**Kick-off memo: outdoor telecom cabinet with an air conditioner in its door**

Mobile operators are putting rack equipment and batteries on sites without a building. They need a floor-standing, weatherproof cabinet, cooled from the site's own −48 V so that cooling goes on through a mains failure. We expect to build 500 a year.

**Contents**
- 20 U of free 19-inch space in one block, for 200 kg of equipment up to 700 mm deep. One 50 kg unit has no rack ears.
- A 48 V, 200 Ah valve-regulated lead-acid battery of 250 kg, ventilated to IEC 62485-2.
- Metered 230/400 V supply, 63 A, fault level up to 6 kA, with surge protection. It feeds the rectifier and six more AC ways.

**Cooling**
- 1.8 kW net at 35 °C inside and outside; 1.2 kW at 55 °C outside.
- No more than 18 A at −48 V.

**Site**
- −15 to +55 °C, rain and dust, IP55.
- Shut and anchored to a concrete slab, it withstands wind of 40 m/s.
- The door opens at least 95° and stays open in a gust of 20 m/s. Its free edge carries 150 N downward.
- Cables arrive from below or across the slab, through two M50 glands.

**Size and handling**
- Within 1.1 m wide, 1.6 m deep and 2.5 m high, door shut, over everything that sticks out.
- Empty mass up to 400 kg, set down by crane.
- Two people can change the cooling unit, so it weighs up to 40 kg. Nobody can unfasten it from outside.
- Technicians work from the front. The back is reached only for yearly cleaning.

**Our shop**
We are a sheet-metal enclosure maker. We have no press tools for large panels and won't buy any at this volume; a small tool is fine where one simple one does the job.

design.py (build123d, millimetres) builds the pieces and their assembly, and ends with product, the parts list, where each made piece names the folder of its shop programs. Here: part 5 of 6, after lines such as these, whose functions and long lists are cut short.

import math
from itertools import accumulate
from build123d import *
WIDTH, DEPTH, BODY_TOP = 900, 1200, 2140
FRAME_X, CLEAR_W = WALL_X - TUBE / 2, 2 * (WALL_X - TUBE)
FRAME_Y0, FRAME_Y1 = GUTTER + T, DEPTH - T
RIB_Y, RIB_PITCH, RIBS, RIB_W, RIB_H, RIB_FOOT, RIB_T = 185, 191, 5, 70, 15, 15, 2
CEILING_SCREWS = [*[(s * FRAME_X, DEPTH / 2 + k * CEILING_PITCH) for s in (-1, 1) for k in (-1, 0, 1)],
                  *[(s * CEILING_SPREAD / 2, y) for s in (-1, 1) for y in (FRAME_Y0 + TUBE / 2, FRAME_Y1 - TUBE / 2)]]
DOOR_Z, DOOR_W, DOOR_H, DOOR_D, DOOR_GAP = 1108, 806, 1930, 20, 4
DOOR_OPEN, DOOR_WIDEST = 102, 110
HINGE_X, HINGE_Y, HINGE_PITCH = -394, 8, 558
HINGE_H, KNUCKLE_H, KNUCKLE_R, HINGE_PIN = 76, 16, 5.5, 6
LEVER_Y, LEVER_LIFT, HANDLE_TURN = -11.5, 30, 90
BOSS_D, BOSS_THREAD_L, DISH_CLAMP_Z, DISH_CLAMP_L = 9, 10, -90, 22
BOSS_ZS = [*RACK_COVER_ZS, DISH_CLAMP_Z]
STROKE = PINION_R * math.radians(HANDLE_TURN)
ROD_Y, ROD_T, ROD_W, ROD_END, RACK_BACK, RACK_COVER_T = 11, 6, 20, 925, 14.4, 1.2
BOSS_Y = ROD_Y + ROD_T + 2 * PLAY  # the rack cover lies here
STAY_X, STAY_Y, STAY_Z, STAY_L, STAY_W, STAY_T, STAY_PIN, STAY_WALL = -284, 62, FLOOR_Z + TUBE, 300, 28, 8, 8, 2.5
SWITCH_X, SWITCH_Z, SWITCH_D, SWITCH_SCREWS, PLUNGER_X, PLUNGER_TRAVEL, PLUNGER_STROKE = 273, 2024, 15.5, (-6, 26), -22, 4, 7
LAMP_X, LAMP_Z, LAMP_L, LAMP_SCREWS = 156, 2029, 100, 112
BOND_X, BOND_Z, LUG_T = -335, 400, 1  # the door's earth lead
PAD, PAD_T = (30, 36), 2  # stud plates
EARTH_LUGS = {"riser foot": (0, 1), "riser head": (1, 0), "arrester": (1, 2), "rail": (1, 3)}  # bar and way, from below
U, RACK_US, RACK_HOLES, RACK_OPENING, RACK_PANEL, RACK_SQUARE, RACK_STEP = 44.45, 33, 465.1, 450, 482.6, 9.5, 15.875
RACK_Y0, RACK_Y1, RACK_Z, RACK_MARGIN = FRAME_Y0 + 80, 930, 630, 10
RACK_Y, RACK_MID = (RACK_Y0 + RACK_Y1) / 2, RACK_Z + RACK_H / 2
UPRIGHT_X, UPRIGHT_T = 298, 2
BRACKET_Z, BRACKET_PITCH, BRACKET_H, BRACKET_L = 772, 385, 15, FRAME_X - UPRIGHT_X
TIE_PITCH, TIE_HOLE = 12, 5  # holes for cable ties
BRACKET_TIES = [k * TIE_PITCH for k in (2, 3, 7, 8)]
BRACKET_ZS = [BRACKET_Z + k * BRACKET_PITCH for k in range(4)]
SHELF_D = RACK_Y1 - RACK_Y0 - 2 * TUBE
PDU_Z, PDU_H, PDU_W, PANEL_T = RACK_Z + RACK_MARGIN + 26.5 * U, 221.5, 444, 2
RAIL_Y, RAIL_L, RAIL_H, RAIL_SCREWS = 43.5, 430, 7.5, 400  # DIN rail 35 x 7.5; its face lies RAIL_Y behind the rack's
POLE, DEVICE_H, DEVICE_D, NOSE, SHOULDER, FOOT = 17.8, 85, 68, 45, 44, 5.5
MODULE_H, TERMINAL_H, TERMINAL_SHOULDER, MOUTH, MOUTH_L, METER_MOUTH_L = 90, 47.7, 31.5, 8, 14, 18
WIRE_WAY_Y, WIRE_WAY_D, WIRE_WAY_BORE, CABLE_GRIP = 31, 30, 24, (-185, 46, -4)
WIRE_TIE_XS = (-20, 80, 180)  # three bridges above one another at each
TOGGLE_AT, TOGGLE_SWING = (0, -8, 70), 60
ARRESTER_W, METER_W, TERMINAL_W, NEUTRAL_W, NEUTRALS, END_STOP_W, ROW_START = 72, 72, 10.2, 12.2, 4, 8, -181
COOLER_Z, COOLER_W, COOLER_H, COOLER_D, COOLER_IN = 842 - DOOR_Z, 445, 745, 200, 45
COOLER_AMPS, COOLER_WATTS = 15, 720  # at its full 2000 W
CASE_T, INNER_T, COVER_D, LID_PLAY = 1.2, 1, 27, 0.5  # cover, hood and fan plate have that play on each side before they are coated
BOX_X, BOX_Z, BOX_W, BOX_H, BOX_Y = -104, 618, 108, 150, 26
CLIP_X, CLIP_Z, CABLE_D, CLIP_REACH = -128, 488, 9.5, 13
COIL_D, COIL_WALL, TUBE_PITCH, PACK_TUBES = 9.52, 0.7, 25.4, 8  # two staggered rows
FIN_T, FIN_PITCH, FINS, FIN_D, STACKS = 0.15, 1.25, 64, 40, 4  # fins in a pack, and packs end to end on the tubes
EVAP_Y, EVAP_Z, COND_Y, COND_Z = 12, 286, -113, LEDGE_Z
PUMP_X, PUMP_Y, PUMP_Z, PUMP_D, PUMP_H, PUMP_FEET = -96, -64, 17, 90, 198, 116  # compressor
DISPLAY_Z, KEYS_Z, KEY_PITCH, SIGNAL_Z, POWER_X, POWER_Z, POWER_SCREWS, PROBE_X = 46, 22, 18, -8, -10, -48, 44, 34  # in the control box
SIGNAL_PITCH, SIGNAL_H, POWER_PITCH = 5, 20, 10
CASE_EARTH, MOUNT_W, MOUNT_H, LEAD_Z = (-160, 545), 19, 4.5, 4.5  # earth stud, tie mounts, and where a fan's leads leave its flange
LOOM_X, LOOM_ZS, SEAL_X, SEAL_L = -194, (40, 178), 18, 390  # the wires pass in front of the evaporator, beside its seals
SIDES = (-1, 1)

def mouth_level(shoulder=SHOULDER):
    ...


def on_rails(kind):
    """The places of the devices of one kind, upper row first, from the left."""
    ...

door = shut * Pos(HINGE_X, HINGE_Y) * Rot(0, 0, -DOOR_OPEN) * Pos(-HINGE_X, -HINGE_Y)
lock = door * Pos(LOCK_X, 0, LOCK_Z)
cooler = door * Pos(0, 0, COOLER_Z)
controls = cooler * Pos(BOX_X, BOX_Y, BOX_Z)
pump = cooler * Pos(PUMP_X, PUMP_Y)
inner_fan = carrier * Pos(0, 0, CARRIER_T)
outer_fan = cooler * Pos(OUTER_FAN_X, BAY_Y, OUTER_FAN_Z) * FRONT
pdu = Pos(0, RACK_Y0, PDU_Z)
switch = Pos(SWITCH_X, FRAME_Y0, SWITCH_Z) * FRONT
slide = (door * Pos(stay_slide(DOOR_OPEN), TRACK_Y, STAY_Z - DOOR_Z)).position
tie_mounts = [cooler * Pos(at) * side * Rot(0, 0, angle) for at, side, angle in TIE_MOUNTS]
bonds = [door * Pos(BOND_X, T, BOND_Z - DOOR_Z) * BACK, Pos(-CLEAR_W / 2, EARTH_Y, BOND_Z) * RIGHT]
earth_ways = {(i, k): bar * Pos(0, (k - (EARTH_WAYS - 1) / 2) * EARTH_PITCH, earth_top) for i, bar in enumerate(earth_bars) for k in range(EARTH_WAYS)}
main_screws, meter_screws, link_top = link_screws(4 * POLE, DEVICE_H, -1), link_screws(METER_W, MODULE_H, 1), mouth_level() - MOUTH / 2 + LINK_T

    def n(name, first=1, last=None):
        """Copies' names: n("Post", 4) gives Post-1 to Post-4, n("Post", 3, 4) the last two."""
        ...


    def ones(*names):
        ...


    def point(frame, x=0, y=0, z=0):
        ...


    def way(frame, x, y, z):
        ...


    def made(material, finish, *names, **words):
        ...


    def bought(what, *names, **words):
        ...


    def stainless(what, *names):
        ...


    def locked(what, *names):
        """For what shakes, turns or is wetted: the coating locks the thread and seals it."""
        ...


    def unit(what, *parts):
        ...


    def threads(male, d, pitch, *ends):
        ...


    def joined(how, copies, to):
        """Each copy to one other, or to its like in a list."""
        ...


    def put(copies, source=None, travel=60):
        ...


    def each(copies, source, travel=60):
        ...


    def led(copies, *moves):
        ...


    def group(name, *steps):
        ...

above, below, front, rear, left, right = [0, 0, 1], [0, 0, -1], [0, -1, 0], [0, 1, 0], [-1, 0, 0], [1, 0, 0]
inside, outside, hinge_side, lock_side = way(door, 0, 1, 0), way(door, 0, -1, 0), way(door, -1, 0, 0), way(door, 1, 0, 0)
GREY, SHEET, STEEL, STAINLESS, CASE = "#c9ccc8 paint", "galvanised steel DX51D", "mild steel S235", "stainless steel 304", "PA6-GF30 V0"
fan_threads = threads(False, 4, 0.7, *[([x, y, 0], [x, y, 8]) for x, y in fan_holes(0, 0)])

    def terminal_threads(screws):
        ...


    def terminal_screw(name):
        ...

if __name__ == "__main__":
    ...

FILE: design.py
    def breaker(what, name, poles, colour, *words, parts=()):
        return unit(f"miniature breaker with toggle, {poles}-pole, {what}, 6 kA", (f"{name} breaker", CASE, "#e6e8ea plastic", 110 * poles, *words),
                    (f"{name} toggle", CASE, f"{colour} plastic", 2 * poles), *parts)

    def coil_joins(tiers, hairpins, bends, plates):
        # "crimp": the hairpins are expanded into fins and end plates; "solder": the return bends are brazed by torch
        row = len(hairpins) // 2
        pairs = [(k, k + 1) for k in range(2 * row - 1) if k != row - 1] + [(row - 1, 2 * row - 1)]
        return [*[[pin, other, "crimp"] for k, pin in enumerate(hairpins) for other in (*tiers[2 * (k % row) // PACK_TUBES], *plates)],
                *[[bend, hairpins[k], "solder"] for bend, pair in zip(bends, pairs) for k in pair]]

    def with_toggles(name, count=1):
        return [list(pair) for pair in zip(n(f"{name} breaker", count), n(f"{name} toggle", count))]

    upper_row = ["End stop-1", "Surge arrester-1", *with_toggles("Main"), *with_toggles("Rectifier"), *with_toggles("Two-pole", 2), *with_toggles("AC", 5), "End stop-2"]
    lower_row = ["End stop-3", *with_toggles("Lamp"), *with_toggles("DC", 2), *with_toggles("Battery"), "Energy meter-1", *n("Neutral terminal", NEUTRALS),
                 *n("DC terminal", 3), *n("Earth terminal", 3), *n("DC terminal", 4, 6), "End stop-4"]
    evaporator_plates, condenser_plates = ones("Left evaporator plate", "Right evaporator plate"), ones("Left condenser plate", "Right condenser plate")
    fin_tiers = [n("Fin pack", k * STACKS + 1, (k + 1) * STACKS) for k in range(3)]
    jambs, side_rails, top_rails = ones("Hinge jamb", "Lock jamb"), n("Side base rail", 2), n("Side top rail", 2)
    posts = n("Front post", 2) + n("Post", 4)
    studs = n("Guide stud", 4) + n("Bond stud", 2) + n("Earth bar stud", 4)

    def studded(first, last, source):
        """Each stud is pressed into its plate, and the plate is then welded on."""
        return [step for k in range(first, last + 1) for step in (group(f"stud {k}", put(studs[k - 1]), put(f"Stud plate-{k}", source)), put(f"@stud {k}", source))]

    def filter_box(k):
        """It gets its nuts and rails, and is then welded on."""
        return [group(f"filter box {k}", put(f"Filter box-{k}"), put(n("Vent nut", 4 * k - 3, 4 * k - 2), right), put(n("Vent nut", 4 * k - 1, 4 * k), left),
                      put(n("Filter rail", 2 * k - 1, 2 * k), rear)), put(f"@filter box {k}", rear)]

    body_steps = [
        put("Side base rail-1"), put(n("Floor bearer", 3) + ["Rear base rail-1"], above, 120), put("Side base rail-2", right),
        put(n("Rail sleeve", 4) + n("Floor joist", 2), below, 120),
        put("Floor-1", above), put(n("Gland nut", 2), below), put(n("Floor rib", RIBS) + ["Stay bracket-1"], above), put("Stay gusset-1", above), put(posts, above), *studded(6, 10, right), put(n("Hinge doubler", 4), right),
        group("apron", put("Rear apron-1"), put(n("Cable bridge", 2), front)), put("@apron", front),
        put("Shelf rail-1", left), put("Shelf rail-2", right), put(top_rails, above), put(n("Cross top rail", 2), above), put(n("Roof post", 4), above),
        put(n("Rack bracket", 4) + n("Rack bracket", 9, 12), left, 200), put(n("Rack bracket", 5, 8) + n("Rack bracket", 13, 16), right, 200),
        group("head", put("Head-1"), put("Switch plate-1", rear)), group("lock jamb", put("Lock jamb-1"), put(n("Keeper nut", 8), rear)),
        group("left wall", put("Side wall-1"), put(n("Wall stiffener", 3), right)), group("right wall", put("Side wall-2"), put(n("Wall stiffener", 4, 6), left)),
        group("rear wall", put("Rear wall-1"), put(n("Wall stiffener", 7, 10), front), *filter_box(1), *filter_box(2)),
        put("@left wall", left), put("@right wall", right), put("@rear wall", rear),
        put("Hinge jamb-1", front), put("@lock jamb", front), put("@head", front), put("Sill-1", front), *each(n("Door lip", 2), front),
        group("plinth", put("Plinth end-2"), put(n("Plinth side", 2), front), put("Plinth end-1", front),
              put(n("Plinth gusset", 4), right), put(n("Plinth gusset", 5, 8), left),
              put(n("Anchor plate", 2) + n("Nut plate", 2), right), put(n("Anchor plate", 3, 4) + n("Nut plate", 3, 4), left)),
        put("@plinth", below), *[led(n("Plinth bolt", k, k + 1), [0, 0, 130], [-s * 200, 0, 0], [0, -DEPTH, 0]) for k, s in zip((1, 3), SIDES)],
        put(n("Vent filter", 2) + n("Vent seal", 2), right, WIDTH), put(n("Vent hood", 2), rear), put(n("Vent screw", 4), left, 220), put(n("Vent screw", 5, 8), right, 220),
        led("Rear lining-1", [0, -60, 0], [0, 0, 2100]),
        *[led([f"{name} lining-{k}" for name in ("Lower side", "Corner")], [-s * 250, 0, 0], [0, 0, 2100]) for k, s in zip((1, 2), SIDES)],
        put(n("Cable gland", 2), above, 2150),
        *[put(n(name, k * count + 1, (k + 1) * count), source) for k, source in enumerate((left, right, rear, front)) for name, count in (("Plinth cover", 2), ("Plinth screw", 4))],
        *[{**led(beam, [-s * 45, -s * 100, 0], [0, 0, 1700]), "turn": {"at": [s * FRAME_X, RACK_Y + s * SHELF_D / 2, RACK_Z], "axis": above, "angle": 30}}
          for beam, s in zip(n("Rack beam", 2), SIDES)],
        *[led(n("Beam screw", k, k + 1), [0, 0, 60], [-s * 300, 0, 0], [0, -DEPTH, 0]) for k, s in zip((1, 3), SIDES)],
        *[led(foam, [-s * 200, 0, 0], [0, 0, 1700]) for foam, s in zip(n("Upper side lining", 2), SIDES)],
        group("shelf", put("Shelf-1"), put(n("Shelf stiffener", 2), below)), put("@shelf", above, 1700),
        put(n("Shelf screw", 4)[::2], rear), put(n("Shelf screw", 4)[1::2], front),
        group("front rack", put("Rack header-1"), put(n("Rack upright", 2), front)), put("@front rack", above, 1650),
        group("rear rack", put("Rack header-2"), put(n("Rack upright", 3, 4), rear)), put("@rear rack", above, 1650),
        *[led(n("Upright screw", k, k + 3), [-s * 150, 0, 0], [0, -DEPTH, 0]) for k, s in zip((1, 5, 9, 13), SIDES * 2)],
        group("ceiling", put("Ceiling-1"), put("Ceiling lining-1", below)), put("@ceiling", above, 130), put(n("Ceiling screw", len(CEILING_SCREWS)), above, 120),
        group("roof", put("Roof-1"), put(n("Roof gable", 2) + n("Roof stiffener", 2), below, 130)), put("@roof", above, 130),
        *[put([washer, seal], above) for washer, seal in zip(n("Roof washer", 4), n("Roof seal", 4))], put(n("Roof bolt", 4), above),
    ]

    fitting_steps = [
        put(n("Earth bar nut", 4), right), put(n("Earth bar", 2), right), put(n("Earth bar nut", 5, 8) + n("Earth screw", len(earth_ways)) + ["Bond nut-2"], right),
        group("upper rail", put("DIN rail-1"), *each(upper_row, right, RAIL_L), put(ones("Main comb", "Outlet comb"), above)),
        group("rails", put("DIN rail-2"), *each(lower_row, right, RAIL_L), *each(["Neutral bridge-1", *n("DC bridge", 2)], front), put("Comb bar-1", below),
              put(n("Meter link", 4), above), put("@upper rail", above), put(n("Breaker screw", 4) + n("Meter screw", 4), front)),
        group("distribution", put("Breaker chassis-1"), put(n("Rail nut", 4), rear), put(n("Chassis stud", 4), front), put("Chassis grommet-1", left),
              put("@rails", front, 100), put(n("Rail screw", 4), front, 120)),
        *[led(n("Cage nut", k, k + 1), [0, 20, 0], [-s * 100, 0, 0], [0, -250, 0]) for k, s in zip((1, 3), SIDES)],
        put("@distribution", front, 250),
        *[led(n(name, k, k + 1), [0, 55, 0], [s * 90, 0, 0], [0, -300, 0]) for name in ("Chassis washer", "Chassis nut") for k, s in zip((1, 3), SIDES)],
        put("Breaker panel-1", front, 200), put(n("Panel screw", 4), front, 200),
        put(ones("Door switch", "Switch plunger"), front, 80), put("Lamp-1", front, 80), put(n("Switch screw", 2) + n("Lamp screw", 2), front, 80),
        put(n("Keeper", 4), front, 80), put(n("Keeper washer", 8), front, 80), put(n("Keeper screw", 8), front, 80), put("Door seal-1", front),
    ]
    door_steps = [
        put("Door-1"), put(n("Door stile", 2), inside), put(n("Door rail", 2) + n("Door crossbar", 2), inside),
        put(n("Hinge leaf", 4) + ones("Striker", "Stay track"), inside), put(n("Hinge strap", 4) + ["Stile strap-1"], inside), *studded(1, 5, inside),
        *[led(n("Hinge bush", k, k + 3), [0, 0, s * 12], way(door, 0, 80, 0)) for k, s in zip((1, 5), SIDES)],
        put(ones("Upper door lining", "Lower door lining", "Stay catch", "Bond nut") + n("Guide sleeve", 4), inside),
        put(n("Catch washer", 2) + n("Rod guide", 4) + n("Lining edging", 2), inside), put(n("Catch screw", 2), inside),
        put(ones("Handle dish", "Handle spindle", "Handle lever"), outside), put("Lock pinion-1", inside),
        group("lower rod", put("Lower lock rod-1"), put(n("Lock stud", 2), inside)), put("@lower rod", inside),
        group("upper rod", put("Upper lock rod-1"), put(n("Lock stud", 3, 4), inside)), put("@upper rod", inside),
        put(n("Guide washer", 4) + ones("Rack cover", "Dish clamp"), inside), put(n("Guide nut", 4) + n("Lock screw", 3), inside),
        put(n("Hinge bracket", 4), right), led(n("Hinge pin", 4), [0, 0, HINGE_H + 5], way(door, 0, 80, 0)), put(n("Hinge clip", 4), right, 30),
    ]
    cooler_steps = [
        put("Compressor plate-1"), put(n("Compressor stud", 3), below), put("Case base-1", below), put(n("Case side", 2), above),
        group("partition", put("Partition-1"), put(["Case earth stud-1", *n("Carrier standoff", 4), *n("Leg standoff", 4)], outside), put("Fan beam-1", inside)),
        put("@partition", inside, 130), put("Case top-1", above),
        group("flange", put("Cooler flange-1"), put(n("Flange nut", 10), outside)), put("@flange", inside, 80), put("Partition lining-1", inside, 120),
        group("evaporator", put(fin_tiers[0][0]), *each(fin_tiers[0][1:], lock_side), put(evaporator_plates[0], hinge_side), put(evaporator_plates[1], lock_side), put(n("Hairpin", 8), lock_side, 400),
              put(n("Return bend", 7) + n("Coil nipple", 2), hinge_side, 100), *each(ones("Inlet pipe", "Outlet pipe"), hinge_side, 100), put("Capillary bush-1", outside)),
        put("@evaporator", inside, 140), put(n("Evaporator screw", 4), outside, 130),
        group("sink", put("Heat sink-1"), put("Sink gasket-1", inside), put(n("Sink spacer", 4), inside)), put("@sink", outside, 180), put(n("Sink screw", 4) + n("Driver standoff", 4), inside),
        *[led(n(name, 3), [0, 0, 35], way(door, 0, -180, 0)) for name in ("Mount sleeve", "Compressor mount")],
        group("compressor", put(ones("Compressor", "Compressor rotor", "Accumulator")), put("Compressor buffer-1", above, 70)), led("@compressor", [0, 0, 21.5], way(door, 0, -180, 0)),
        *[step for name in ("Mount washer", "Mount nut") for step in (led(f"{name}-1", [0, 0, 15], way(door, 130, 0, 0), way(door, 0, -180, 0)),
                                                                      led(n(name, 2, 3), [0, 0, 15], way(door, 0, -180, 0)))],
        group("suction line", put("Suction pipe-1"), put("Charging valve-1", outside)), put("@suction line", outside, 120),
        group("condenser", put(fin_tiers[1][0]), *each(fin_tiers[1][1:], lock_side), *each(fin_tiers[2], above),
              put(condenser_plates[0], hinge_side), put(condenser_plates[1], lock_side), put(n("Hairpin", 9, 24), lock_side, 400),
              put(n("Return bend", 8, 22) + n("Coil nipple", 3, 4), hinge_side, 100), *each(ones("Discharge pipe", "Liquid pipe"), hinge_side, 150), put("Pressure switch-1", above, 10),
              put("Filter drier-1", below, 20), led("Capillary-1", [0, 0, -12], way(door, -100, 0, 0))),
        put("@condenser", outside, 120), put(n("Condenser screw", 4), outside, 130),
        # The last four joints are brazed here, from the open front and side, with a wet cloth on the partition; the plastics near them go in afterwards
        put(ones("Suction grommet", "Inlet grommet"), outside, 10),  # they are opened round their pipes
        put(["Middle grommet-1", *n("Small grommet", 2), "Tie mount-1", *n("Tie mount", 3, 4), *n("Tie mount", 6, 8), "Tie mount-10"], inside, 120),
        led("Tie mount-2", way(door, 0, 10, 0), [0, 0, 50], way(door, 0, 120, 0)), put("Tie mount-5", outside, 130),
        led("Tie mount-9", way(door, 0, -35, 0), way(door, -20, 0, 0), way(door, 0, -100, 0)),
        group("coil probe", put("Probe clip-1"), put("Pipe probe-1", outside)), led("@coil probe", [0, 0, 130], way(door, 0, 120, 0)),
        group("tray", put("Drip tray-1"), put("Tray seal-1", above)), put("@tray", inside, 120), put("Drain spigot-1", below, 300), put("Drain hose-1", below, 300),
        put(["Suction lagging-1", "Air seal-2"], outside), put("Probe clip-2", outside), led("Pipe probe-2", [0, 0, 25], way(door, 0, -60, 0)),
        group("inner fan", put("Fan carrier-1"), put(ones("Inner fan motor", "Inner impeller"), inside), put(n("Fan screw", 4), outside)),
        put("@inner fan", inside, 120), put(n("Carrier screw", 4), inside, 120),
        put(ones("Outer fan motor", "Outer impeller"), outside, 180), put(n("Outer fan screw", 4), inside),
        put("Case earth nut-1", inside, 120),
        group("driver", put("Driver board-1"), put(n("Power transistor", 6), outside)), put("@driver", inside), put(n("Driver screw", 4) + n("Transistor screw", 6), inside),
        group("fan plate", put("Fan plate-1"), put("Outer inlet ring-1", inside, 80)), put("@fan plate", outside, 120),
        put(n("Plate rivet", 2), hinge_side), put(n("Plate rivet", 3, 4), lock_side), put(n("Base rivet", 2), below),
        put("Cooler hood-1", outside, 100), put(n("Hood rivet", 3), hinge_side), put(n("Hood rivet", 4, 6), lock_side),
        group("controller", put("Controller board-1"), put(ones("Display", "Signal terminal") + n("Key switch", 3), inside)),
        group("controls", put("Control box-1"), put(n("Controller standoff", 4), inside), put(n("Box leg", 2), outside),
              put("@controller", outside, 90), put(n("Controller screw", 4), outside, 90), put(ones("Power terminal", "Probe grommet"), inside),
              put(n("Terminal screw", 2) + ["Air probe-1"], inside)),
        put("@controls", inside, 120), put(n("Leg screw", 4), inside, 120),
        group("cover", put("Cooler cover-1"), put(ones("Inner inlet ring", "Air seal"), outside), put("Cable clip-1", inside), put("Clip screw-1", inside)),
        put("@cover", inside), put(n("Cover screw", 4), hinge_side), put(n("Cover screw", 5, 8), lock_side), put("Cooler gasket-1", inside, 80), put(n("Flange spacer", 10), inside, 80),
    ]

    def copies_in(steps):
        return [copy for step in steps for copy in (copies_in(step["steps"]) if "group" in step else step["put"]) if copy[0] != "@"]

    breakers = {  # joint: kind of breaker, its place on the rails, its number
        "main breaker": ("Main", 4, 1), "rectifier breaker": ("Rectifier", 3, 1), "battery breaker": ("Battery", "battery", 1), "cooler breaker": ("DC", "dc", 2),
        "lamp breaker": ("Lamp", "lamp", 1),
        **{f"{name} outlet {k}": (name, kind, k) for name, kind, count in (("Two-pole", 2, 2), ("AC", 1, 5), ("DC", "dc", 1)) for k in range(1, count + 1)},
    }
    moving = {
        "stay": ["Stay link-1", *n("Stay pin", 2), *n("Stay clip", 2)],
        "spindle": ones("Handle spindle", "Lock pinion"), "lever": ["Handle lever-1"],
        "upper rod": ["Upper lock rod-1", *n("Lock stud", 3, 4)], "lower rod": ["Lower lock rod-1", *n("Lock stud", 2)],
        "inner impeller": ["Inner impeller-1"], "outer impeller": ["Outer impeller-1"], "rotor": ["Compressor rotor-1"],
        "plunger": ["Switch plunger-1"], **{f"{joint} toggle": [f"{name} toggle-{k}"] for joint, (name, _, k) in breakers.items()},
    }
    not_door = sum(moving.values(), n("Hinge bracket", 4) + n("Hinge pin", 4) + n("Hinge clip", 4))
    unlocked = {"handle lift": LEVER_LIFT, "handle turn": HANDLE_TURN}

    devices = {"Surge arrester": ("arrester", 4, ARRESTER_W / 4, MODULE_H, SHOULDER), "Energy meter": ("meter", 4, METER_W / 4, MODULE_H, SHOULDER),
               **{f"{name} breaker": (kind, poles, POLE, DEVICE_H, SHOULDER) for name, kind, poles in
                  (("Main", 4, 4), ("Rectifier", 3, 3), ("Two-pole", 2, 2), ("AC", 1, 1), ("DC", "dc", 1), ("Lamp", "lamp", 1), ("Battery", "battery", 1))},
               **{f"{name} terminal": (kind, 1, w, TERMINAL_H, TERMINAL_SHOULDER) for name, kind, w in
                  (("Neutral", "blue", NEUTRAL_W), ("DC", "grey", TERMINAL_W), ("Earth", "earth", TERMINAL_W))}}

    def mouth(copy, pole=1, side=1):
        """A ferrule in the upper (1) or lower (-1) clamp of a device on the rails."""
        name, _, number = copy.rpartition("-")
        kind, poles, pitch, h, shoulder = devices[name]
        return {"on": copy, "by": "ferrule", "out": [0, 0, side], "at": point(on_rails(kind)[int(number) - 1], (pole - (poles + 1) / 2) * pitch, side * h / 2, mouth_level(shoulder) + 0.8)}

    def lug(copy, at, out, axis, d=6):
        return {"on": copy, "by": f"ring M{d}", "at": at, "out": out, "row": axis}

    def earth_lug(name):
        return lug(f"Earth bar-{EARTH_LUGS[name][0] + 1}", point(earth_ways[EARTH_LUGS[name]]), rear, right)

    def single(name, net, wire, amps, a, b, *run, after="Rail screw-1", holds=None):
        """One wire from end a to end b, by the lengths, points and holds of its run."""
        return {"name": name, "after": after, "ends": {"a": a, "b": b}, "holds": holds or {}, "runs": [["a", *run, "b"]], "wires": [[net, "a.1", "b.1", wire, amps]]}

    def bracket_tie(k, bridge, d):
        return {"tie": f"Rack bracket-{k}", "at": [TIE_PITCH / 2 - UPRIGHT_X - BRACKET_TIES[bridge], RACK_Y0 - d / 2, BRACKET_ZS[k - 1]], "along": above}

    def chassis_tie(column, row, d):
        return {"tie": "Breaker chassis-1", "at": point(pdu, WIRE_TIE_XS[column], RAIL_Y + RAIL_H - d / 2, row * TIE_PITCH), "along": right}

    def in_pdu(*points):
        return [point(pdu, *p) for p in points]

    def in_cooler(*points):
        return [point(cooler, *p) for p in points]

    def leads(copy, at, out, row, pitch=1.6):
        return {"on": copy, "by": "lead", "at": at, "out": out, "row": row, "pitch": pitch}

    def driver(ref):
        return {"board": "Driver board-1", "ref": ref}

    def controller(ref):
        return {"board": "Controller board-1", "ref": ref}

    def on_mount(k, d):
        return {"tie": f"Tie mount-{k}", "at": point(tie_mounts[k - 1], 0, 0, MOUNT_H + d / 2), "along": way(tie_mounts[k - 1], 0, 1, 0)}

    def loom_ties(side, d):
        return {name: {"tie": "Left evaporator plate-1", "at": point(cooler, LOOM_X + side * TIE_PITCH / 2, EVAP_Y + FIN_D / 2 + INNER_T + d / 2, EVAP_Z + z), "along": above}
                for name, z in zip(("lower", "upper"), LOOM_ZS)}

    def in_case(**places):
        """Ends and holds that are made once the control box stands in the case."""
        return {name: {**place, "after": "Leg screw-1"} for name, place in places.items()}

    def fan_wires(live, amps):
        return [[net, f"board.{pin}", f"fan.{pin}", wire, amps if pin < 3 else 0.01] for pin, (net, wire) in
                enumerate((("+48V", "AWG22 red"), (live, "AWG22 black"), ("FAN_PWM", "AWG24 yellow"), ("FAN_TACH", "AWG24 white")), 1)]

    def sensor_wires(end, first, *nets, colour="black"):
        return [[net, f"board.{first + k}", f"{end}.{k + 1}", f"AWG26 {colour}", 0.01] for k, net in enumerate(nets)]

    cooler_cores = [("-48V cooler", "breaker.1", "cooler.1", 2.5, "blue", COOLER_AMPS), ("0V", "return.1", "cooler.2", 2.5, "brown", COOLER_AMPS),
                    ("PE", "earth.1", "cooler.3", 2.5, "green-yellow", 0),
                    ("DOOR_IN", "switch.3", "signals.5", 0.5, "black", 0.01), ("DOOR_FEED", "switch.4", "signals.4", 0.5, "grey", 0.01)]  # net, from, to, mm2, colour, amps

    product = {
        "name": "Outdoor telecom cabinet with door-mounted 48 V DC air conditioner",
        "yearly": 500,
        "pieces": {
            **made(SHEET, GREY, "Plinth end", "Plinth side", "Plinth cover", "Filter box", "Filter rail",
                   "Side wall", "Rear wall", "Hinge jamb", "Lock jamb", "Head", "Sill", "Door lip", "Ceiling", "Roof", "Roof gable",
                   "Floor", "Floor rib", "Shelf", "Rack upright", "Breaker chassis", "Breaker panel", "Striker",
                   "Case base", "Case top", "Case side", "Partition", "Cooler flange", "Cooler cover", "Cooler hood", "Control box", "Fan plate",
                   "Wall stiffener", "Roof stiffener", "Shelf stiffener", "Rear apron", "Cable bridge", "Rack header", "Compressor plate", "Fan beam", "Box leg"),
            **made(STEEL, GREY, "Side base rail", "Rear base rail", "Floor bearer", "Front post", "Post", "Side top rail", "Cross top rail", "Shelf rail", "Rack beam", "Rail sleeve",
                   "Plinth gusset", "Anchor plate", "Nut plate", "Hinge strap", "Stile strap",
                   "Roof post", "Door stile", "Door rail", "Door crossbar", "Hinge leaf", "Hinge doubler", "Stay bracket", "Stay gusset", "Floor joist", "Switch plate", "Rack bracket"),
            **made("structural steel S355", GREY, "Stay track"),
            **made("galvanised steel S250GD", GREY, "Door"),
            **made("steel DC01", GREY, "Stud plate", "Inner inlet ring", "Outer inlet ring"),
            **made(SHEET, "zinc steel", "Left evaporator plate", "Right evaporator plate", "Left condenser plate", "Right condenser plate", "Fan carrier"),
            **made("foam", "aluminium", "Upper side lining", "Lower side lining", "Corner lining", "Rear lining", "Ceiling lining", "Upper door lining", "Lower door lining"),
            **made("foam", "black foam", "Partition lining", "Air seal", "Cooler gasket", "Sink gasket", "Lining edging", "Vent filter", "Vent seal", "Tray seal"),
            **made(STAINLESS, "stainless steel", "Hinge pin", "Stay link", "Stay pin", "Rack cover", "Dish clamp", "Guide sleeve"),
            **made("stainless steel 17-4PH", "stainless steel", "Lock pinion", "Upper lock rod", "Lower lock rod", "Lock stud"),
            **made(STAINLESS, "black paint", "Keeper"),
            **made("stainless spring steel 301", "stainless steel", "Stay catch", flexible=True),
            **made("aluminium 6061-T6", "black paint", "Hinge bracket"),
            **made("aluminium 5052-H32", GREY, "Vent hood"),
            **made("acetal (POM)", "black plastic", "Rod guide"),
            **made("ABS", "black plastic", "Drip tray", "Drain spigot"),
            **made("copper", "grey paint", "Meter link"),
            **made("copper", "copper", "Earth bar", "Return bend", "Coil nipple", "Discharge pipe", "Liquid pipe", "Capillary", "Capillary bush", "Inlet pipe", "Outlet pipe", "Suction pipe"),
            **made("copper", "copper", "Hairpin", set=True),
            **made("aluminium 1050-H14", "aluminium", "Fin pack"),
            **made("aluminium 6063-T6", "aluminium", "Heat sink"),
            **made("FR4", "green plastic", "Driver board", "Controller board"),
            **stainless("ISO4762 M10x120", "Plinth bolt"), **locked("ISO4017 M12x25", "Roof bolt"),
            **unit("sealing washer for M12, 28 x 3.5, stainless with bonded EPDM", ("Roof washer", STAINLESS, "stainless steel", 9.6), ("Roof seal", "rubber EPDM", "black rubber", 0.7)),
            **locked("ISO4017 M6x16", "Cooler bolt"), **stainless("ISO7089 M6", "Guide washer", "Cooler washer"),
            **stainless("ISO4032 M6", "Earth bar nut"), **stainless("ISO7040 M6", "Bond nut", "Guide nut", "Mount nut"),
            **stainless("ISO7045 M6x12", "Upright screw"), **stainless("ISO7045 M6x10", "Earth screw"), **bought("ISO7045 M6x16", "Panel screw", finish="blackened steel"),
            **stainless("ISO7045 M5x8", "Rail screw"), **stainless("ISO7089 M5", "Keeper washer"), **locked("ISO7045 M5x16", "Hinge screw"),
            **locked("ISO7045 M5x10", "Keeper screw", "Ceiling screw", "Plinth screw", "Vent screw"),
            **locked("ISO7045 M4x6", "Carrier screw"), **locked("ISO7045 M4x8", "Fan screw", "Sink screw", "Leg screw"), **locked("ISO7045 M4x10", "Lock screw", "Outer fan screw"),
            **stainless("ISO7045 M4x8", "Lamp screw"), **stainless("ISO7045 M4x20", "Switch screw"), **bought("STANDOFF M4x6", "Carrier standoff", "Leg standoff"),
            **stainless("ISO7045 M3x6", "Driver screw", "Controller screw"), **stainless("ISO7045 M3x8", "Transistor screw"), **locked("ISO7045 M3x4", "Catch screw"),
            **stainless("ISO7089 M3", "Catch washer"), **stainless("ISO7040 M5", "Chassis nut", "Case earth nut"), **bought("STUD M5x15", "Chassis stud", "Case earth stud"),
            **stainless("TAPPING 4.8x13", "Beam screw", "Shelf screw"),
            **stainless("TAPPING 4.2x9.5", "Cover screw", "Evaporator screw", "Condenser screw", "Terminal screw", "Clip screw"),
            **unit("blind rivet 4 mm, stainless, for 2.9 mm of sheet", ("Hood rivet", STAINLESS, "stainless steel", 1, {"set": True})),
            **unit("blind rivet 4 mm, stainless, for 2.7 mm of sheet", ("Plate rivet", STAINLESS, "stainless steel", 1, {"set": True})),
            **unit("blind rivet 4 mm, stainless, for 2.2 mm of sheet", ("Base rivet", STAINLESS, "stainless steel", 1, {"set": True})),
            **bought("CLINCH M5", "Rail nut", "Keeper nut", "Vent nut"), **bought("CLINCH M6", "Flange nut"), **bought("STUD M6x35", "Compressor stud"), **bought("STANDOFF M3x10", "Controller standoff"),
            **bought("STUD M6x25", "Earth bar stud", "Guide stud"), **bought("STUD M6x15", "Bond stud"), **bought("DIN6799 5", "Hinge clip"), **bought("DIN6799 6", "Stay clip"),
            **unit("male-female hexagon standoff M3 x 8 + 6, 5.5 across flats, brass", ("Driver standoff", "brass", "brass", 1.8, {"threads": [
                *threads(True, 3, 0.5, ([0, 0, -0.75], [0, 0, -6]))["threads"], *threads(False, 3, 0.5, ([0, 0, 8], [0, 0, 2]))["threads"]]})),
            **unit("spacer 6.4 x 12 x 4, stainless", ("Flange spacer", STAINLESS, "stainless steel", 2.6)),
            **unit("spacer 4.3 x 8 x 2, stainless", ("Sink spacer", STAINLESS, "stainless steel", 0.6)),
            **unit("heavy washer DIN7349 M5, 15 x 2, zinc steel", ("Chassis washer", STEEL, "zinc steel", 2.4)),
            **unit("flanged plain bush 6 x 8 x 8, flange 12 x 1, self-lubricating polymer", ("Hinge bush", "PA6-GF30", "black plastic", 0.4)),
            **unit("cage nut M6 with spring clip, for 9.5 squares", ("Cage nut", STEEL, "zinc steel", 4, threads(False, 6, 1, ([0, 0, 0], [0, 0, 6])))),
            **unit("cable gland M50 x 1.5 with blanking plug, nylon, IP68", ("Cable gland", "PA6", "black plastic", 125, threads(True, 50, 1.5, ([0, 0, 0], [0, 0, -15])))),
            **unit("thin hexagon nut M50 x 1.5, plain steel, for welding", ("Gland nut", STEEL, GREY, 91, threads(False, 50, 1.5, ([0, 0, 0], [0, 0, 10])))),
            **unit("clip-on edge seal with 13 mm sponge bulb, EPDM, ring 5.2 m", ("Door seal", "rubber EPDM", "black rubber", 800, {"flexible": True})),
            **unit("bag of spare cage nuts and rack screws", ("Accessory bag", "LDPE", "#7d898c plastic", 600, {"prop": True})),
            **unit("DIN rail 35 x 7.5, slotted, 430 long", ("DIN rail", STEEL, "zinc steel", 140)),
            **unit("screw-clamp end stop for a 35 mm rail", ("End stop", CASE, "dark grey plastic", 9)),
            **unit("surge protector type 2 4-pole 40 kA", ("Surge arrester", CASE, "#b8303f plastic", 380)),
            **unit("rail-mounted kWh meter with display, 3 x 230/400 V 63 A", ("Energy meter", CASE, "#dcdedb plastic", 300, terminal_threads(meter_screws)), terminal_screw("Meter screw")),
            **breaker("C63 400 V", "Main", 4, "#2f6b45", terminal_threads(main_screws), parts=[terminal_screw("Breaker screw")]), **breaker("C32 400 V", "Rectifier", 3, "#2f6b45"),
            **breaker("C32 400 V", "Two-pole", 2, "#27477e"), **breaker("C16 230 V", "AC", 1, "#27477e"),
            **breaker("C40 60 V DC", "Battery", 1, "#27477e"), **breaker("C20 60 V DC", "DC", 1, "#27477e"), **breaker("C6 60 V DC", "Lamp", 1, "#27477e"),
            **unit("insulated pin comb busbar with end caps, 1-pole, 10 mm2 63 A, 4 pins", ("Comb bar", "copper", "#dcdedb plastic", 13)),
            **unit("insulated pin comb busbar with end caps, 4-pole, 16 mm2 80 A, 9 pins", ("Main comb", "copper", "#dcdedb plastic", 130)),
            **unit("insulated pin comb busbar with end caps, 3-pole, 16 mm2 80 A, 6 pins", ("Outlet comb", "copper", "#dcdedb plastic", 65)),
            **unit("rubber grommet for a 30 mm hole, bore 24, 1.5 mm panel", ("Chassis grommet", "rubber", "black rubber", 3, {"flexible": True})),
            **unit("rail terminal 16 mm2 76 A, blue", ("Neutral terminal", CASE, "#4a62a8 plastic", 25)),
            **unit("rail terminal 10 mm2 57 A", ("DC terminal", CASE, "grey plastic", 14)),
            **unit("plug-in bridge for rail terminals, 4 poles at 12.2, 76 A", ("Neutral bridge", "copper", "#4a62a8 plastic", 16)),
            **unit("plug-in bridge for rail terminals, 3 poles at 10.2, 57 A", ("DC bridge", "copper", "grey plastic", 10)),
            **unit("rail earth terminal 10 mm2", ("Earth terminal", CASE, "#b4b85a plastic", 25)),
            **unit("door switch with sprung plunger, 1 NO 1 NC, 48 V 3 A", ("Door switch", "PC V0", "white plastic", 35), ("Switch plunger", "acetal (POM)", "black plastic", 1)),
            **unit("LED cabinet lamp 48 V 3 W", ("Lamp", "PC V0", "white plastic", 40)),
            **unit("swing handle lock with key cylinder and catch, 8 mm square drive, IP65",
                   ("Handle dish", "zinc", "black paint", 300, threads(False, 4, 0.7, *[([0, BOSS_Y, z], [0, BOSS_Y - BOSS_THREAD_L, z]) for z in BOSS_ZS])),
                   ("Handle spindle", "zinc", "zinc", 20), ("Handle lever", "zinc", "black paint", 130)),
            **unit("radial fan 190 x 69, brushless motor, 48 V 100 W, 800 m3/h, with PWM input and tachometer",
                   ("Inner fan motor", "aluminium A380", "aluminium", 550, fan_threads), ("Inner impeller", "PA6-GF30", "black plastic", 550)),
            **unit("radial fan 225 x 99, brushless motor, 48 V 75 W, 1000 m3/h, IP55, with PWM input and tachometer",
                   ("Outer fan motor", "aluminium A380", "aluminium", 700, fan_threads), ("Outer impeller", "PA6-GF30", "black plastic", 750)),
            **unit("hermetic rotary compressor R134a, 11.5 cm3, tropical (T3), brushless motor 48 V 850 W, with accumulator and thermal protector",
                   ("Compressor", STEEL, "black paint", 5300), ("Compressor rotor", "cast iron", "steel", 1000), ("Accumulator", STEEL, "black paint", 170)),
            **unit("compressor mounting grommet 20 x 20, for an 8 mm sleeve", ("Compressor mount", "rubber NR", "black rubber", 6, {"flexible": True})),
            **unit("spacer 6.2 x 8 x 20, stainless", ("Mount sleeve", STAINLESS, "stainless steel", 3.2)),
            **unit("large washer ISO7093 M6, 18 x 1.6, stainless", ("Mount washer", STAINLESS, "stainless steel", 2.8)),
            **unit("silicone band for a 90 mm shell, bore 87, 20 x 3", ("Compressor buffer", "silicone", "black rubber", 21)),
            **unit("filter drier 19 x 95, copper, molecular sieve", ("Filter drier", "copper", "copper", 50)),
            **unit("charging valve 1/4 SAE with cap, braze stem", ("Charging valve", "brass", "brass", 25)),
            **unit("high pressure switch 2.7 MPa, braze stem", ("Pressure switch", "brass", "brass", 35)),
            **unit("slit foam pipe insulation with a self-sealing seam, for 9.52 pipe, wall 6", ("Suction lagging", "foam", "black foam", 9, {"flexible": True})),
            **unit("silicone hose 10 x 14", ("Drain hose", "silicone", "white rubber", 23)),
            **unit("rubber grommet for a 12 mm hole, 12 x 8, 1 mm panel", ("Middle grommet", "silicone", "black rubber", 0.9, {"flexible": True})),
            **unit("rubber grommet for a 8 mm hole, 8 x 5, 1 mm panel", ("Small grommet", "rubber", "black rubber", 0.5, {"flexible": True})),
            **unit("rubber grommet for a 8 mm hole, 8 x 4, 1 mm panel", ("Probe grommet", "rubber", "black rubber", 0.5, {"flexible": True})),
            **unit("slit rubber grommet for a 15 mm hole, 15 x 10.5, 1 mm panel", ("Suction grommet", "rubber EPDM", "black rubber", 1.1, {"flexible": True})),
            **unit("slit rubber grommet for a 14 mm hole, 14 x 7, 1 mm panel", ("Inlet grommet", "rubber EPDM", "black rubber", 1.1, {"flexible": True})),
            **unit("power MOSFET 100 V 43 A 4.5 milliohm, TO-220F insulated, 2.5 W lost", ("Power transistor", "epoxy moulding compound", "black plastic", 2)),
            **unit("self-adhesive cable tie mount 19 x 19, nylon", ("Tie mount", "PA6", "white plastic", 0.8)),
            **unit("LED display, four digits of 14 mm", ("Display", "PC", "black plastic", 9)),
            **unit("tact switch 6 x 6 x 13", ("Key switch", "PA6", "black plastic", 0.4)),
            **unit("board terminal block 5.0, 8 poles, front entry", ("Signal terminal", CASE, "#3f9466 plastic", 14)),
            **unit("panel feed-through terminal, 3 poles, 4 mm2 32 A", ("Power terminal", CASE, "dark grey plastic", 30)),
            **unit("NTC thermistor probe 10 k, stainless sleeve 5 x 26", ("Air probe", STAINLESS, "stainless steel", 3)),
            **unit("NTC thermistor probe 10 k, copper sleeve 5 x 26", ("Pipe probe", "copper", "copper", 3)),
            **unit("spring clip for a 5 mm probe on 8 mm pipe", ("Probe clip", "stainless spring steel 301", "stainless steel", 1.2, {"flexible": True})),
            **unit("nylon P-clip 9.5 mm, 10 wide, M4, black", ("Cable clip", "PA6", "black plastic", 0.8, {"flexible": True})),
        },
        "bodies": {"cabinet": ["Floor-1"], "door": [copy for copy in copies_in(door_steps + cooler_steps) if copy not in not_door] + n("Cooler washer", 10) + n("Cooler bolt", 10), **moving},
        "joins": [
            # Frame and plinth: MIG welds
            *joined("weld", n("Plinth side", 2), "Plinth end-1"), *joined("weld", n("Plinth side", 2), "Plinth end-2"),
            *joined("weld", n("Plinth gusset", 8), sorted(n("Plinth side", 2) * 4)),
            *joined("weld", n("Anchor plate", 4) + n("Nut plate", 4), sorted(n("Plinth side", 2) * 2) * 2),
            *joined("weld", n("Plinth gusset", 8), sorted(n("Nut plate", 4) * 2)), *joined("weld", n("Plinth gusset", 8)[::2], n("Anchor plate", 4)),
            *[[a, b, "weld"] for a in n("Floor bearer", 3) + ones("Rear base rail", "Floor") for b in side_rails], ["Floor-1", "Rear base rail-1", "weld"],
            *joined("weld", n("Floor joist", 2) * 2, n("Floor bearer", 2) + n("Floor bearer", 2, 3)), *[[a, b, "weld"] for a in n("Hinge doubler", 4) for b in ones("Front post", "Hinge jamb")],
            *joined("weld", n("Floor bearer", 3) + n("Floor joist", 2) + n("Gland nut", 2), "Floor-1"), *joined("weld", n("Rail sleeve", 4), sorted(side_rails * 2)),
            *joined("weld", posts, side_rails * 3), *joined("weld", posts, top_rails * 3), *joined("weld", posts[:4], n("Shelf rail", 2) * 2),
            *[[a, b, "weld"] for a in n("Cross top rail", 2) for b in top_rails], *joined("weld", n("Roof post", 4), sorted(top_rails * 2)),
            *joined("weld", n("Rack bracket", 16), [post for post in posts[:4] for z in BRACKET_ZS]), *joined("weld", n("Stud plate", 6, 10), "Front post-1"),
            # Skin: plug and stitch welds; the sealant in the seams isn't drawn
            *joined("weld", n("Floor rib", RIBS) + ones("Stay bracket", "Stay gusset"), "Floor-1"), ["Stay gusset-1", "Stay bracket-1", "weld"],
            *joined("weld", posts + side_rails + top_rails, n("Side wall", 2) * 5),
            *joined("weld", [*posts[4:], "Rear base rail-1", "Cross top rail-2"], "Rear wall-1"), *joined("weld", jambs, n("Side wall", 2)), *joined("weld", jambs, posts),
            *[[a, b, "weld"] for a in ones("Head", "Sill") for b in jambs + n("Door lip", 2)], *joined("weld", n("Door lip", 2), jambs),
            *[[a, b, "weld"] for a in n("Floor rib", RIBS) for b in side_rails],
            ["Switch plate-1", "Head-1", "weld"], *joined("weld", ones("Floor", "Floor bearer"), "Sill-1"), *joined("weld", n("Roof gable", 2) + n("Roof stiffener", 2), "Roof-1"),
            *joined("weld", n("Wall stiffener", 10), sorted(n("Side wall", 2) * 3) + ["Rear wall-1"] * 4), *joined("weld", n("Shelf stiffener", 2), "Shelf-1"),
            *joined("weld", [*posts[4:], "Rear base rail-1", *n("Cable bridge", 2)], "Rear apron-1"),
            *joined("weld", n("Filter box", 2), "Rear wall-1"), *joined("weld", n("Filter rail", 4), sorted(n("Filter box", 2) * 2)),
            *joined("press", n("Vent nut", 8), sorted(n("Filter box", 2) * 4)), *joined("glue", n("Vent seal", 2), n("Filter box", 2)),
            *joined("glue", n("Lower side lining", 2) + n("Corner lining", 2), n("Side wall", 2) * 2),
            *joined("glue", n("Wall stiffener", 10), sorted(n("Upper side lining", 2) * 3) + ["Rear lining-1"] * 4),
            # The ceiling is bedded in sealant, which also fills its skirt and the rings round the roof posts; the beads aren't drawn
            *joined("glue", top_rails + n("Cross top rail", 2), "Ceiling-1"),
            ["Ceiling lining-1", "Ceiling-1", "glue"], *[["Door seal-1", lip, "clamp"] for lip in n("Door lip", 2)],
            # Rack: the headers are spot welded
            *joined("weld", n("Rack upright", 4), sorted(n("Rack header", 2) * 2)),
            # Cage nuts grip by their spring clips, as the door seal does by its steel carrier
            *joined("clamp", n("Cage nut", 4), sorted(n("Rack upright", 2) * 2)), *joined("clamp", n("End stop", 4), sorted(n("DIN rail", 2) * 2)), ["Accessory bag-1", "Shelf-1", "rests"],
            # The combs' pins lie in the breakers' screw clamps, whose cages aren't drawn
            *joined("clamp", n("DC breaker", 2) + ones("Lamp breaker", "Battery breaker"), "Comb bar-1"),
            *joined("clamp", ones("Main breaker", "Rectifier breaker", "Two-pole breaker"), "Main comb-1"), *joined("clamp", ["Two-pole breaker-2", *n("AC breaker", 5)], "Outlet comb-1"),
            *joined("press", n("Neutral terminal", NEUTRALS), "Neutral bridge-1"),
            *joined("press", n("DC terminal", 6), sorted(n("DC bridge", 2) * 3)),
            # Door
            *joined("weld", n("Door stile", 2) + n("Door rail", 2) + n("Door crossbar", 2) + n("Hinge leaf", 4) + ones("Striker", "Stay track"), "Door-1"),
            *joined("weld", [*n("Hinge strap", 4), "Stile strap-1"], "Door-1"), *joined("weld", n("Hinge strap", 4), n("Hinge leaf", 4)), ["Stile strap-1", "Door stile-1", "weld"],
            *joined("weld", n("Stud plate", 5), "Door-1"), *joined("press", studs, n("Stud plate", len(studs))),
            *[[a, b, "weld"] for a in n("Door rail", 2) + n("Door crossbar", 2) for b in n("Door stile", 2)], *joined("glue", ones("Upper door lining", "Lower door lining"), "Door-1"),
            *joined("glue", n("Lining edging", 2), n("Door crossbar", 2)), *joined("press", n("Hinge bush", 8), n("Hinge leaf", 4) * 2),
            *joined("weld", n("Lock stud", 4), sorted(ones("Lower lock rod", "Upper lock rod") * 2)), *joined("press", n("Rod guide", 4), n("Guide sleeve", 4)),
            *joined("weld", n("Stay pin", 2), "Stay link-1"),
            # Cooler: TIG and spot welds; the sealant round the partition and in its three grommets isn't drawn
            *[[a, b, "weld"] for a in ones("Case base", "Case top", "Partition", "Cooler flange") for b in n("Case side", 2)],
            *[[a, b, "weld"] for a in ones("Partition", "Cooler flange") for b in ones("Case base", "Case top")],
            *joined("weld", ones("Inner inlet ring", "Outer inlet ring", "Compressor plate", "Fan beam"), ones("Cooler cover", "Fan plate", "Case base", "Partition")),
            *joined("weld", n("Box leg", 2), "Control box-1"),
            # Blind rivets, upset behind the sheets: nobody can unfasten hood or fan plate from outside
            *joined("crimp", n("Hood rivet", 6), "Cooler hood-1"), *joined("crimp", n("Hood rivet", 6), sorted(n("Case side", 2) * 3)),
            *joined("crimp", n("Plate rivet", 4) + n("Base rivet", 2), "Fan plate-1"),
            *joined("crimp", n("Plate rivet", 4), sorted(n("Case side", 2) * 2)), *joined("crimp", n("Base rivet", 2), "Case base-1"),
            # Pressed nuts, studs and standoffs are self-clinching: the sheet flows into their groove
            *joined("press", n("Keeper nut", 8), "Lock jamb-1"), *joined("press", n("Rail nut", 4) + n("Chassis stud", 4), "Breaker chassis-1"), *joined("press", n("Flange nut", 10), "Cooler flange-1"),
            *joined("press", n("Compressor stud", 3), "Compressor plate-1"), *joined("press", n("Controller standoff", 4), "Control box-1"),
            *joined("press", n("Carrier standoff", 4) + n("Leg standoff", 4), "Partition-1"),
            *joined("glue", ones("Partition lining", "Drip tray"), "Partition-1"),
            *joined("glue", [*n("Air seal", 2), "Tray seal-1"], ones("Cooler cover", "Case top", "Drip tray")), ["Cooler gasket-1", "Cooler flange-1", "glue"],
            ["Drain spigot-1", "Drip tray-1", "glue"], ["Drain hose-1", "Drain spigot-1", "press"], ["Compressor buffer-1", "Compressor-1", "press"],
            *joined("press", ones("Air probe", "Outlet pipe", "Inlet pipe"), ones("Probe grommet", "Suction grommet", "Inlet grommet")),
            *coil_joins(fin_tiers[:1], n("Hairpin", 8), n("Return bend", 7), evaporator_plates), *coil_joins(fin_tiers[1:], n("Hairpin", 9, 24), n("Return bend", 8, 22), condenser_plates),
            # On pipes, valve and pressure switch "solder" is torch brazing
            *[[a, b, "solder"] for line in (["Compressor-1", "Discharge pipe-1", "Coil nipple-3", "Hairpin-9"],
                                            ["Hairpin-17", "Coil nipple-4", *ones("Liquid pipe", "Filter drier", "Capillary", "Capillary bush", "Inlet pipe"), "Coil nipple-2", "Hairpin-5"],
                                            ones("Hairpin", "Coil nipple", "Outlet pipe", "Suction pipe", "Accumulator")) for a, b in zip(line, line[1:])],
            ["Suction lagging-1", "Suction pipe-1", "glue"], ["Charging valve-1", "Suction pipe-1", "solder"], ["Pressure switch-1", "Discharge pipe-1", "solder"],
            *joined("clamp", n("Probe clip", 2) * 2, ones("Inlet pipe", "Liquid pipe") + n("Pipe probe", 2)),  # spring clips
            *joined("glue", n("Tie mount", 5) + n("Tie mount", 8, 10), "Partition-1"), *joined("glue", n("Tie mount", 6, 7), "Case side-1"),
            ["Sink gasket-1", "Heat sink-1", "glue"], ["Case earth stud-1", "Partition-1", "press"],
            *joined("solder", n("Power transistor", 6), "Driver board-1"), *joined("solder", ones("Display", "Signal terminal") + n("Key switch", 3), "Controller board-1"),
        ],
        "joints": [
            {"name": "door", "type": "hinge", "on": "cabinet", "moves": "door", "at": [HINGE_X, HINGE_Y, DOOR_Z], "axis": above, "range": [DOOR_OPEN - DOOR_WIDEST, DOOR_OPEN],
             "after": unlocked},  # on upright pins its weight doesn't move it; against wind the stay's notch holds it wide open
            {"name": "stay", "type": "hinge", "on": "cabinet", "moves": "stay", "at": [STAY_X, STAY_Y, STAY_Z], "axis": above},
            # The hand holds the lever only while it is out; at home the dish's catch and key hold both joints
            {"name": "handle turn", "type": "hinge", "on": "door", "moves": "spindle", "at": point(lock), "axis": inside, "range": [0, HANDLE_TURN],
             "after": {"handle lift": LEVER_LIFT}, "holds_by": "hand"},
            {"name": "handle lift", "type": "hinge", "on": "spindle", "moves": "lever", "at": point(lock, 0, LEVER_Y), "axis": hinge_side, "range": [0, LEVER_LIFT], "holds_by": "hand"},
            {"name": "upper rod", "type": "slide", "on": "door", "moves": "upper rod", "at": point(lock, 0, ROD_Y), "axis": below, "range": [0, STROKE]},
            {"name": "lower rod", "type": "slide", "on": "door", "moves": "lower rod", "at": point(lock, 0, ROD_Y), "axis": above, "range": [0, STROKE]},
            {"name": "inner fan", "type": "hinge", "on": "door", "moves": "inner impeller", "at": point(inner_fan), "axis": inside},
            {"name": "outer fan", "type": "hinge", "on": "door", "moves": "outer impeller", "at": point(outer_fan), "axis": outside},
            {"name": "compressor", "type": "hinge", "on": "door", "moves": "rotor", "at": point(pump, 0, 0, PUMP_Z), "axis": above},
            {"name": "door switch", "type": "slide", "on": "cabinet", "moves": "plunger", "at": point(switch, PLUNGER_X), "axis": rear, "range": [0, PLUNGER_STROKE]},
            *[{"name": joint, "type": "hinge", "on": "cabinet", "moves": f"{joint} toggle", "at": point(on_rails(kind)[k - 1], *TOGGLE_AT), "axis": left, "range": [0, TOGGLE_SWING],
               "holds_by": [f"{name} toggle-{k}", f"{name} breaker-{k}"]} for joint, (name, kind, k) in breakers.items()],
        ],
        "stops": [
            {"joint": "door", "at": DOOR_OPEN - DOOR_WIDEST, "between": ["Stay pin-2", "Stay track-1"]}, {"joint": "door", "at": DOOR_OPEN, "between": ["Door-1", "Door seal-1"]},
            {"joint": "handle turn", "at": 0, "between": ["Upper lock rod-1", "Guide sleeve-3"]}, {"joint": "handle turn", "at": HANDLE_TURN, "between": ["Upper lock rod-1", "Guide sleeve-3"]},
        ],
        # At the slot's end the pin also steps 12 mm aside into the notch
        "loops": [{"between": ["door", "stay"], "type": "slot", "at": list(slide), "axis": above, "along": lock_side}],
        "couples": [{"follows": f"{rod.lower()} rod", "drive": "handle turn", "ratio": STROKE / HANDLE_TURN, "between": [f"{rod} lock rod-1", "Lock pinion-1"]} for rod in ("Upper", "Lower")],
        "followers": [{"joint": "door switch", "between": ["Switch plunger-1", "Striker-1"], "toward": -1}],
        "bends": [["Stay catch-1", "Stay pin-2"], ["Door seal-1", "Door-1"]],
        "drives": [
            {"joint": "compressor", "by": ones("Compressor", "Compressor rotor"), "rated": 1.8, "peak": 2.2, "speed": 4000 * 6, "brake": False},
            {"joint": "inner fan", "by": ones("Inner fan motor", "Inner impeller"), "rated": 0.2, "peak": 0.3, "speed": 3900 * 6, "brake": False},
            {"joint": "outer fan", "by": ones("Outer fan motor", "Outer impeller"), "rated": 0.2, "peak": 0.35, "speed": 2700 * 6, "brake": False},
        ],
        "tools": [{"on": "Shelf-1", "at": [0, RACK_Y, RACK_Z], "payload_kg": 60}],
        "carries": [{"on": n("Floor rib", RIBS), "newtons": 3000}, {"on": n("Rack upright", 4), "newtons": 2400}, {"on": ["Shelf-1"], "newtons": 600}],
        # Supplies, both from the site through the floor glands. No clamp takes more than one wire.
        #   230/400 V, 63 A: meter, copper links, main breaker. Its 80 A comb (L1 L2 L3 N L1 L2 L3 N L1) feeds the three-wire rectifier's C32 and one two-pole C32.
        #   Three wires go on to the outlets' comb (L3 L2 L1 L3 L2 L1), with the other two-pole C32 and five C16: these let 48 A through L3 and N, and 32 A through L1 and L2.
        #   The arrester's leads carry no load; from the main breaker to the upper earth bar they are under 0.5 m.
        #   -48 V: the 63 A comb bar under the four DC breakers is the bus. The battery's live lead (16 mm2, with the string's own 63 A fuse at its post) ends in the upper clamp
        #   of the C40 battery breaker and nowhere else: that breaker guards all that the battery feeds, and parts it from bus and rectifier while the loads run on.
        #   The rectifier's live lead (16 mm2, from a 50 A way of its own) ends in the same breaker's lower clamp, on the bus. Both earthed 0 V leads end on the bridged DC terminals 1 to 3.
        # Loads: cooler 15 A, on DC breaker 2 by 3 x 2.5 mm2; lamp 3 W, on its own breaker through the door switch by 0.75 mm2;
        # the site's equipment, 20 A, on DC breaker 1 by 10 mm2 to the bridged DC terminals 4 to 6.
        # The switch's other contact is closed while the door is shut; by two more cores of the cooler's cable it lets the controller cool.
        # In the cooler the live -48 V is the boards' GND, and every fuse lies in it: 20 A at the inlet for the compressor (11 A), 3 A for the outer fan (1.6 A),
        # 3 A for the controller (0.2 A) with the inner fan (2.1 A), and 0.25 A on each board for its probes. The earthed 0 V is the boards' +48 V.
        "harnesses": [
            *[single(f"Arrester {net}", net, f"16 mm2 {colour}", 1, mouth("Main breaker-1", pole), mouth("Surge arrester-1", pole), length, *in_pdu(crown))
              for pole, (net, colour, length, crown) in enumerate((("L1", "yellow", 118, (-128, 0, 142)), ("L2", "green", 122, (-110, 14, 150)),
                                                                   ("L3", "red", 125, (-92, 30, 150)), ("N", "blue", 132, (-74, 46, 145))), 1)],
            single("Feed L1", "L1", "16 mm2 yellow", 32, mouth("Rectifier breaker-1", 1), mouth("AC breaker-2"), 205, *in_pdu((10, 2, 152), (90, 2, 152))),
            single("Feed L2", "L2", "16 mm2 green", 32, mouth("Rectifier breaker-1", 2), mouth("AC breaker-1"), 152, *in_pdu((25, 4, 143), (75, 4, 143))),
            single("Feed L3", "L3", "16 mm2 red", 48, mouth("Rectifier breaker-1", 3), mouth("Two-pole breaker-2", 2), 104, *in_pdu((50, 6, 134))),
            single("Feed N", "N", "16 mm2 blue", 48, mouth("Two-pole breaker-1"), mouth("Neutral terminal-3"),
                   580, *in_pdu((60, 36, 146), (175, 36, 146), (206, 10, 90), (200, 8, 10), (170, 8, -4), (60, 8, 6), (15, 14, 2))),
            single("Outlet N", "N", "10 mm2 blue", 32, mouth("Two-pole breaker-2"), mouth("Neutral terminal-4"),
                   465, *in_pdu((92, 32, 134), (172, 32, 134), (194, 16, 90), (192, 17, 20), (170, 17, 6), (120, 16, -2), (35, 14, -6))),
            single("DC feed", "-48V", "10 mm2 blue", 20, mouth("DC terminal-6"), mouth("DC breaker-1"), 69, *in_pdu((104, 38, 0)), "right", 101, "left", 161, *in_pdu((-60, 46, 12), (-110, 46, 13), (-138, 34, 11)),
                   holds={"left": chassis_tie(0, 1, 6.2), "right": chassis_tie(1, 1, 6.2)}),
            single("Arrester earth", "PE", "16 mm2 green-yellow", 1, mouth("Surge arrester-1", 1, -1), earth_lug("arrester"),
                   305, *in_pdu((-185, 21, -10), (-PDU_W / 2, WIRE_WAY_Y - 6, -4), (-298, 48, 2), (-370, 36, 2)), after="Chassis nut-4"),
            single("Rail earth", "PE", "10 mm2 green-yellow", 1, mouth("Earth terminal-2"), earth_lug("rail"),
                   550, *in_pdu((30, 38, 2), (-100, 37, -3), (-180, 36, 9), (-PDU_W / 2, WIRE_WAY_Y - 1, 7.5), (-298, 48, 20), (-370, 36, 27)), after="Chassis nut-4"),

            single("Earth riser", "PE", "16 mm2 green-yellow", 1, earth_lug("riser head"), earth_lug("riser foot"),
                   255, [-392, 130, 1735], "upper", BRACKET_PITCH + 1, "middle", BRACKET_PITCH + 1, "lower", 104, [-392, 130, 718],
                   after="Chassis nut-4", holds={name: bracket_tie(k, 3, 7.4) for name, k in (("upper", 3), ("middle", 2), ("lower", 1))}),
            single("Door bond", "PE", "6 mm2 flex green-yellow", 1, lug("Bond stud-1", point(bonds[0], 0, 0, PAD_T), below, inside),
                   lug("Bond stud-2", point(bonds[1], 0, 0, PAD_T), below, right), 245, [-345, 15, BOND_Z - 70], after="Hinge screw-1"),
            {"name": "Cooler and lamp", "after": "Chassis nut-4",
             "ends": {"breaker": mouth("DC breaker-2"), "return": mouth("DC terminal-1"), "earth": mouth("Earth terminal-1"),
                      "lamp breaker": mouth("Lamp breaker-1"), "lamp return": mouth("DC terminal-3"),
                      "switch": {"on": "Door switch-1", "by": "screw", "at": point(switch, 10, -11, SWITCH_D / 2), "out": below, "row": right, "pitch": 5, "after": "Lamp-1"},
                      "lamp": {"on": "Lamp-1", "by": "spring", "at": [LAMP_X + LAMP_L / 2 - 8, FRAME_Y0 - 4, LAMP_Z - 8], "out": below, "row": right, "pitch": 3, "after": "Lamp-1"},
                      "top": {"on": "Breaker chassis-1", "by": "strip", "at": point(pdu * Pos(CABLE_GRIP), 15), "along": right},
                      "foot": {"on": "Cooler cover-1", "by": "strip", "at": point(cooler, CLIP_X, COOLER_IN + CABLE_D / 2 + 1.2, CLIP_Z + 15), "along": above, "after": "Cooler bolt-1"},
                      "cooler": {"on": "Power terminal-1", "by": "ferrule", "at": point(controls, POWER_X, 14, POWER_Z), "out": inside, "row": lock_side, "pitch": POWER_PITCH, "after": "Cooler bolt-1"},
                      "signals": {**controller("J5"), "on": "Signal terminal-1", "out": inside, "after": "Cooler bolt-1"}},
             "holds": {"clip": {"by": "Cable clip-1", "at": point(cooler, CLIP_X, COOLER_IN + CABLE_D / 2 + 1.2, CLIP_Z), "along": above, "after": "Cooler bolt-1"},
                       "bracket": bracket_tie(3, 1, CABLE_D), "pair": chassis_tie(0, -1, 7.4), "grip": {"tie": "Breaker chassis-1", "at": point(pdu, *CABLE_GRIP), "along": right},
                       "left": chassis_tie(0, 0, 4.2), "middle": chassis_tie(1, 0, 4.8), "low": chassis_tie(2, 1, 5.8), "high": {"at": [RACK_HOLES / 2, 85, 1990], "along": front},
                       "upright": {"tie": "Rack upright-2", "at": [RACK_OPENING / 2 - 3, RACK_Y0 + 1, PDU_Z + 3 * U], "along": above}},
             "runs": [["breaker", 62, "top"], ["return", 64, *in_pdu((14, 36, -15)), "pair"], ["earth", 95, *in_pdu((35, 42, -12)), "pair"], ["pair", 152, "top"],
                      ["lamp breaker", 160, *in_pdu((-152, 28, -8), (-115, 44, 3)), "left", 101, "middle", 102, "low"], ["lamp return", 70, *in_pdu((50, 40, -8)), "middle"], ["top", 153, "left"],
                      {"via": ["low", 150, *in_pdu((208, 38, 32), (212, 15, 95)), "upright", 65, "high"], "cover": "sleeve"}, ["high", 85, "switch"], ["high", 75, "lamp"],
                      ["top", 15, "grip", 355, *in_pdu((-PDU_W / 2, WIRE_WAY_Y + 5.5, -2), (-270, 42, -45), (-300, 50, -140)), "bracket",
                       685, [-317, 100, 1300], [-350, 0, 1200], point(cooler, -180, 62, 400), "clip", 15, "foot"],
                      ["foot", 80, "cooler"], {"via": ["foot", 145, *in_cooler((-140, 51, 570), (-128, 52, 604), *[(BOX_X, y, BOX_Z + SIGNAL_Z) for y in (50, 38)]), "signals"], "dressed": True}],
             "cables": [{"kind": "5x2.5 cable", "d": CABLE_D, "from": "top", "to": "foot",
                         "cores": [[net, str(pin), str(pin), f"{colour} {size} mm2", amps] for pin, (net, _, _, size, colour, amps) in enumerate(cooler_cores, 1)]}],
             "wires": [*[[net, a, b, f"{size} mm2 {colour}", amps] for pin, (net, source, load, size, colour, amps) in enumerate(cooler_cores, 1)
                         for a, b in ((source, f"top.{pin}"), (f"foot.{pin}", load))],
                       ["-48V lamp", "lamp breaker.1", "switch.1", "0.75 mm2 blue", 0.1], ["-48V switched", "switch.2", "lamp.1", "0.75 mm2 blue", 0.1],
                       ["0V", "lamp.2", "lamp return.1", "0.75 mm2 black", 0.1]]},
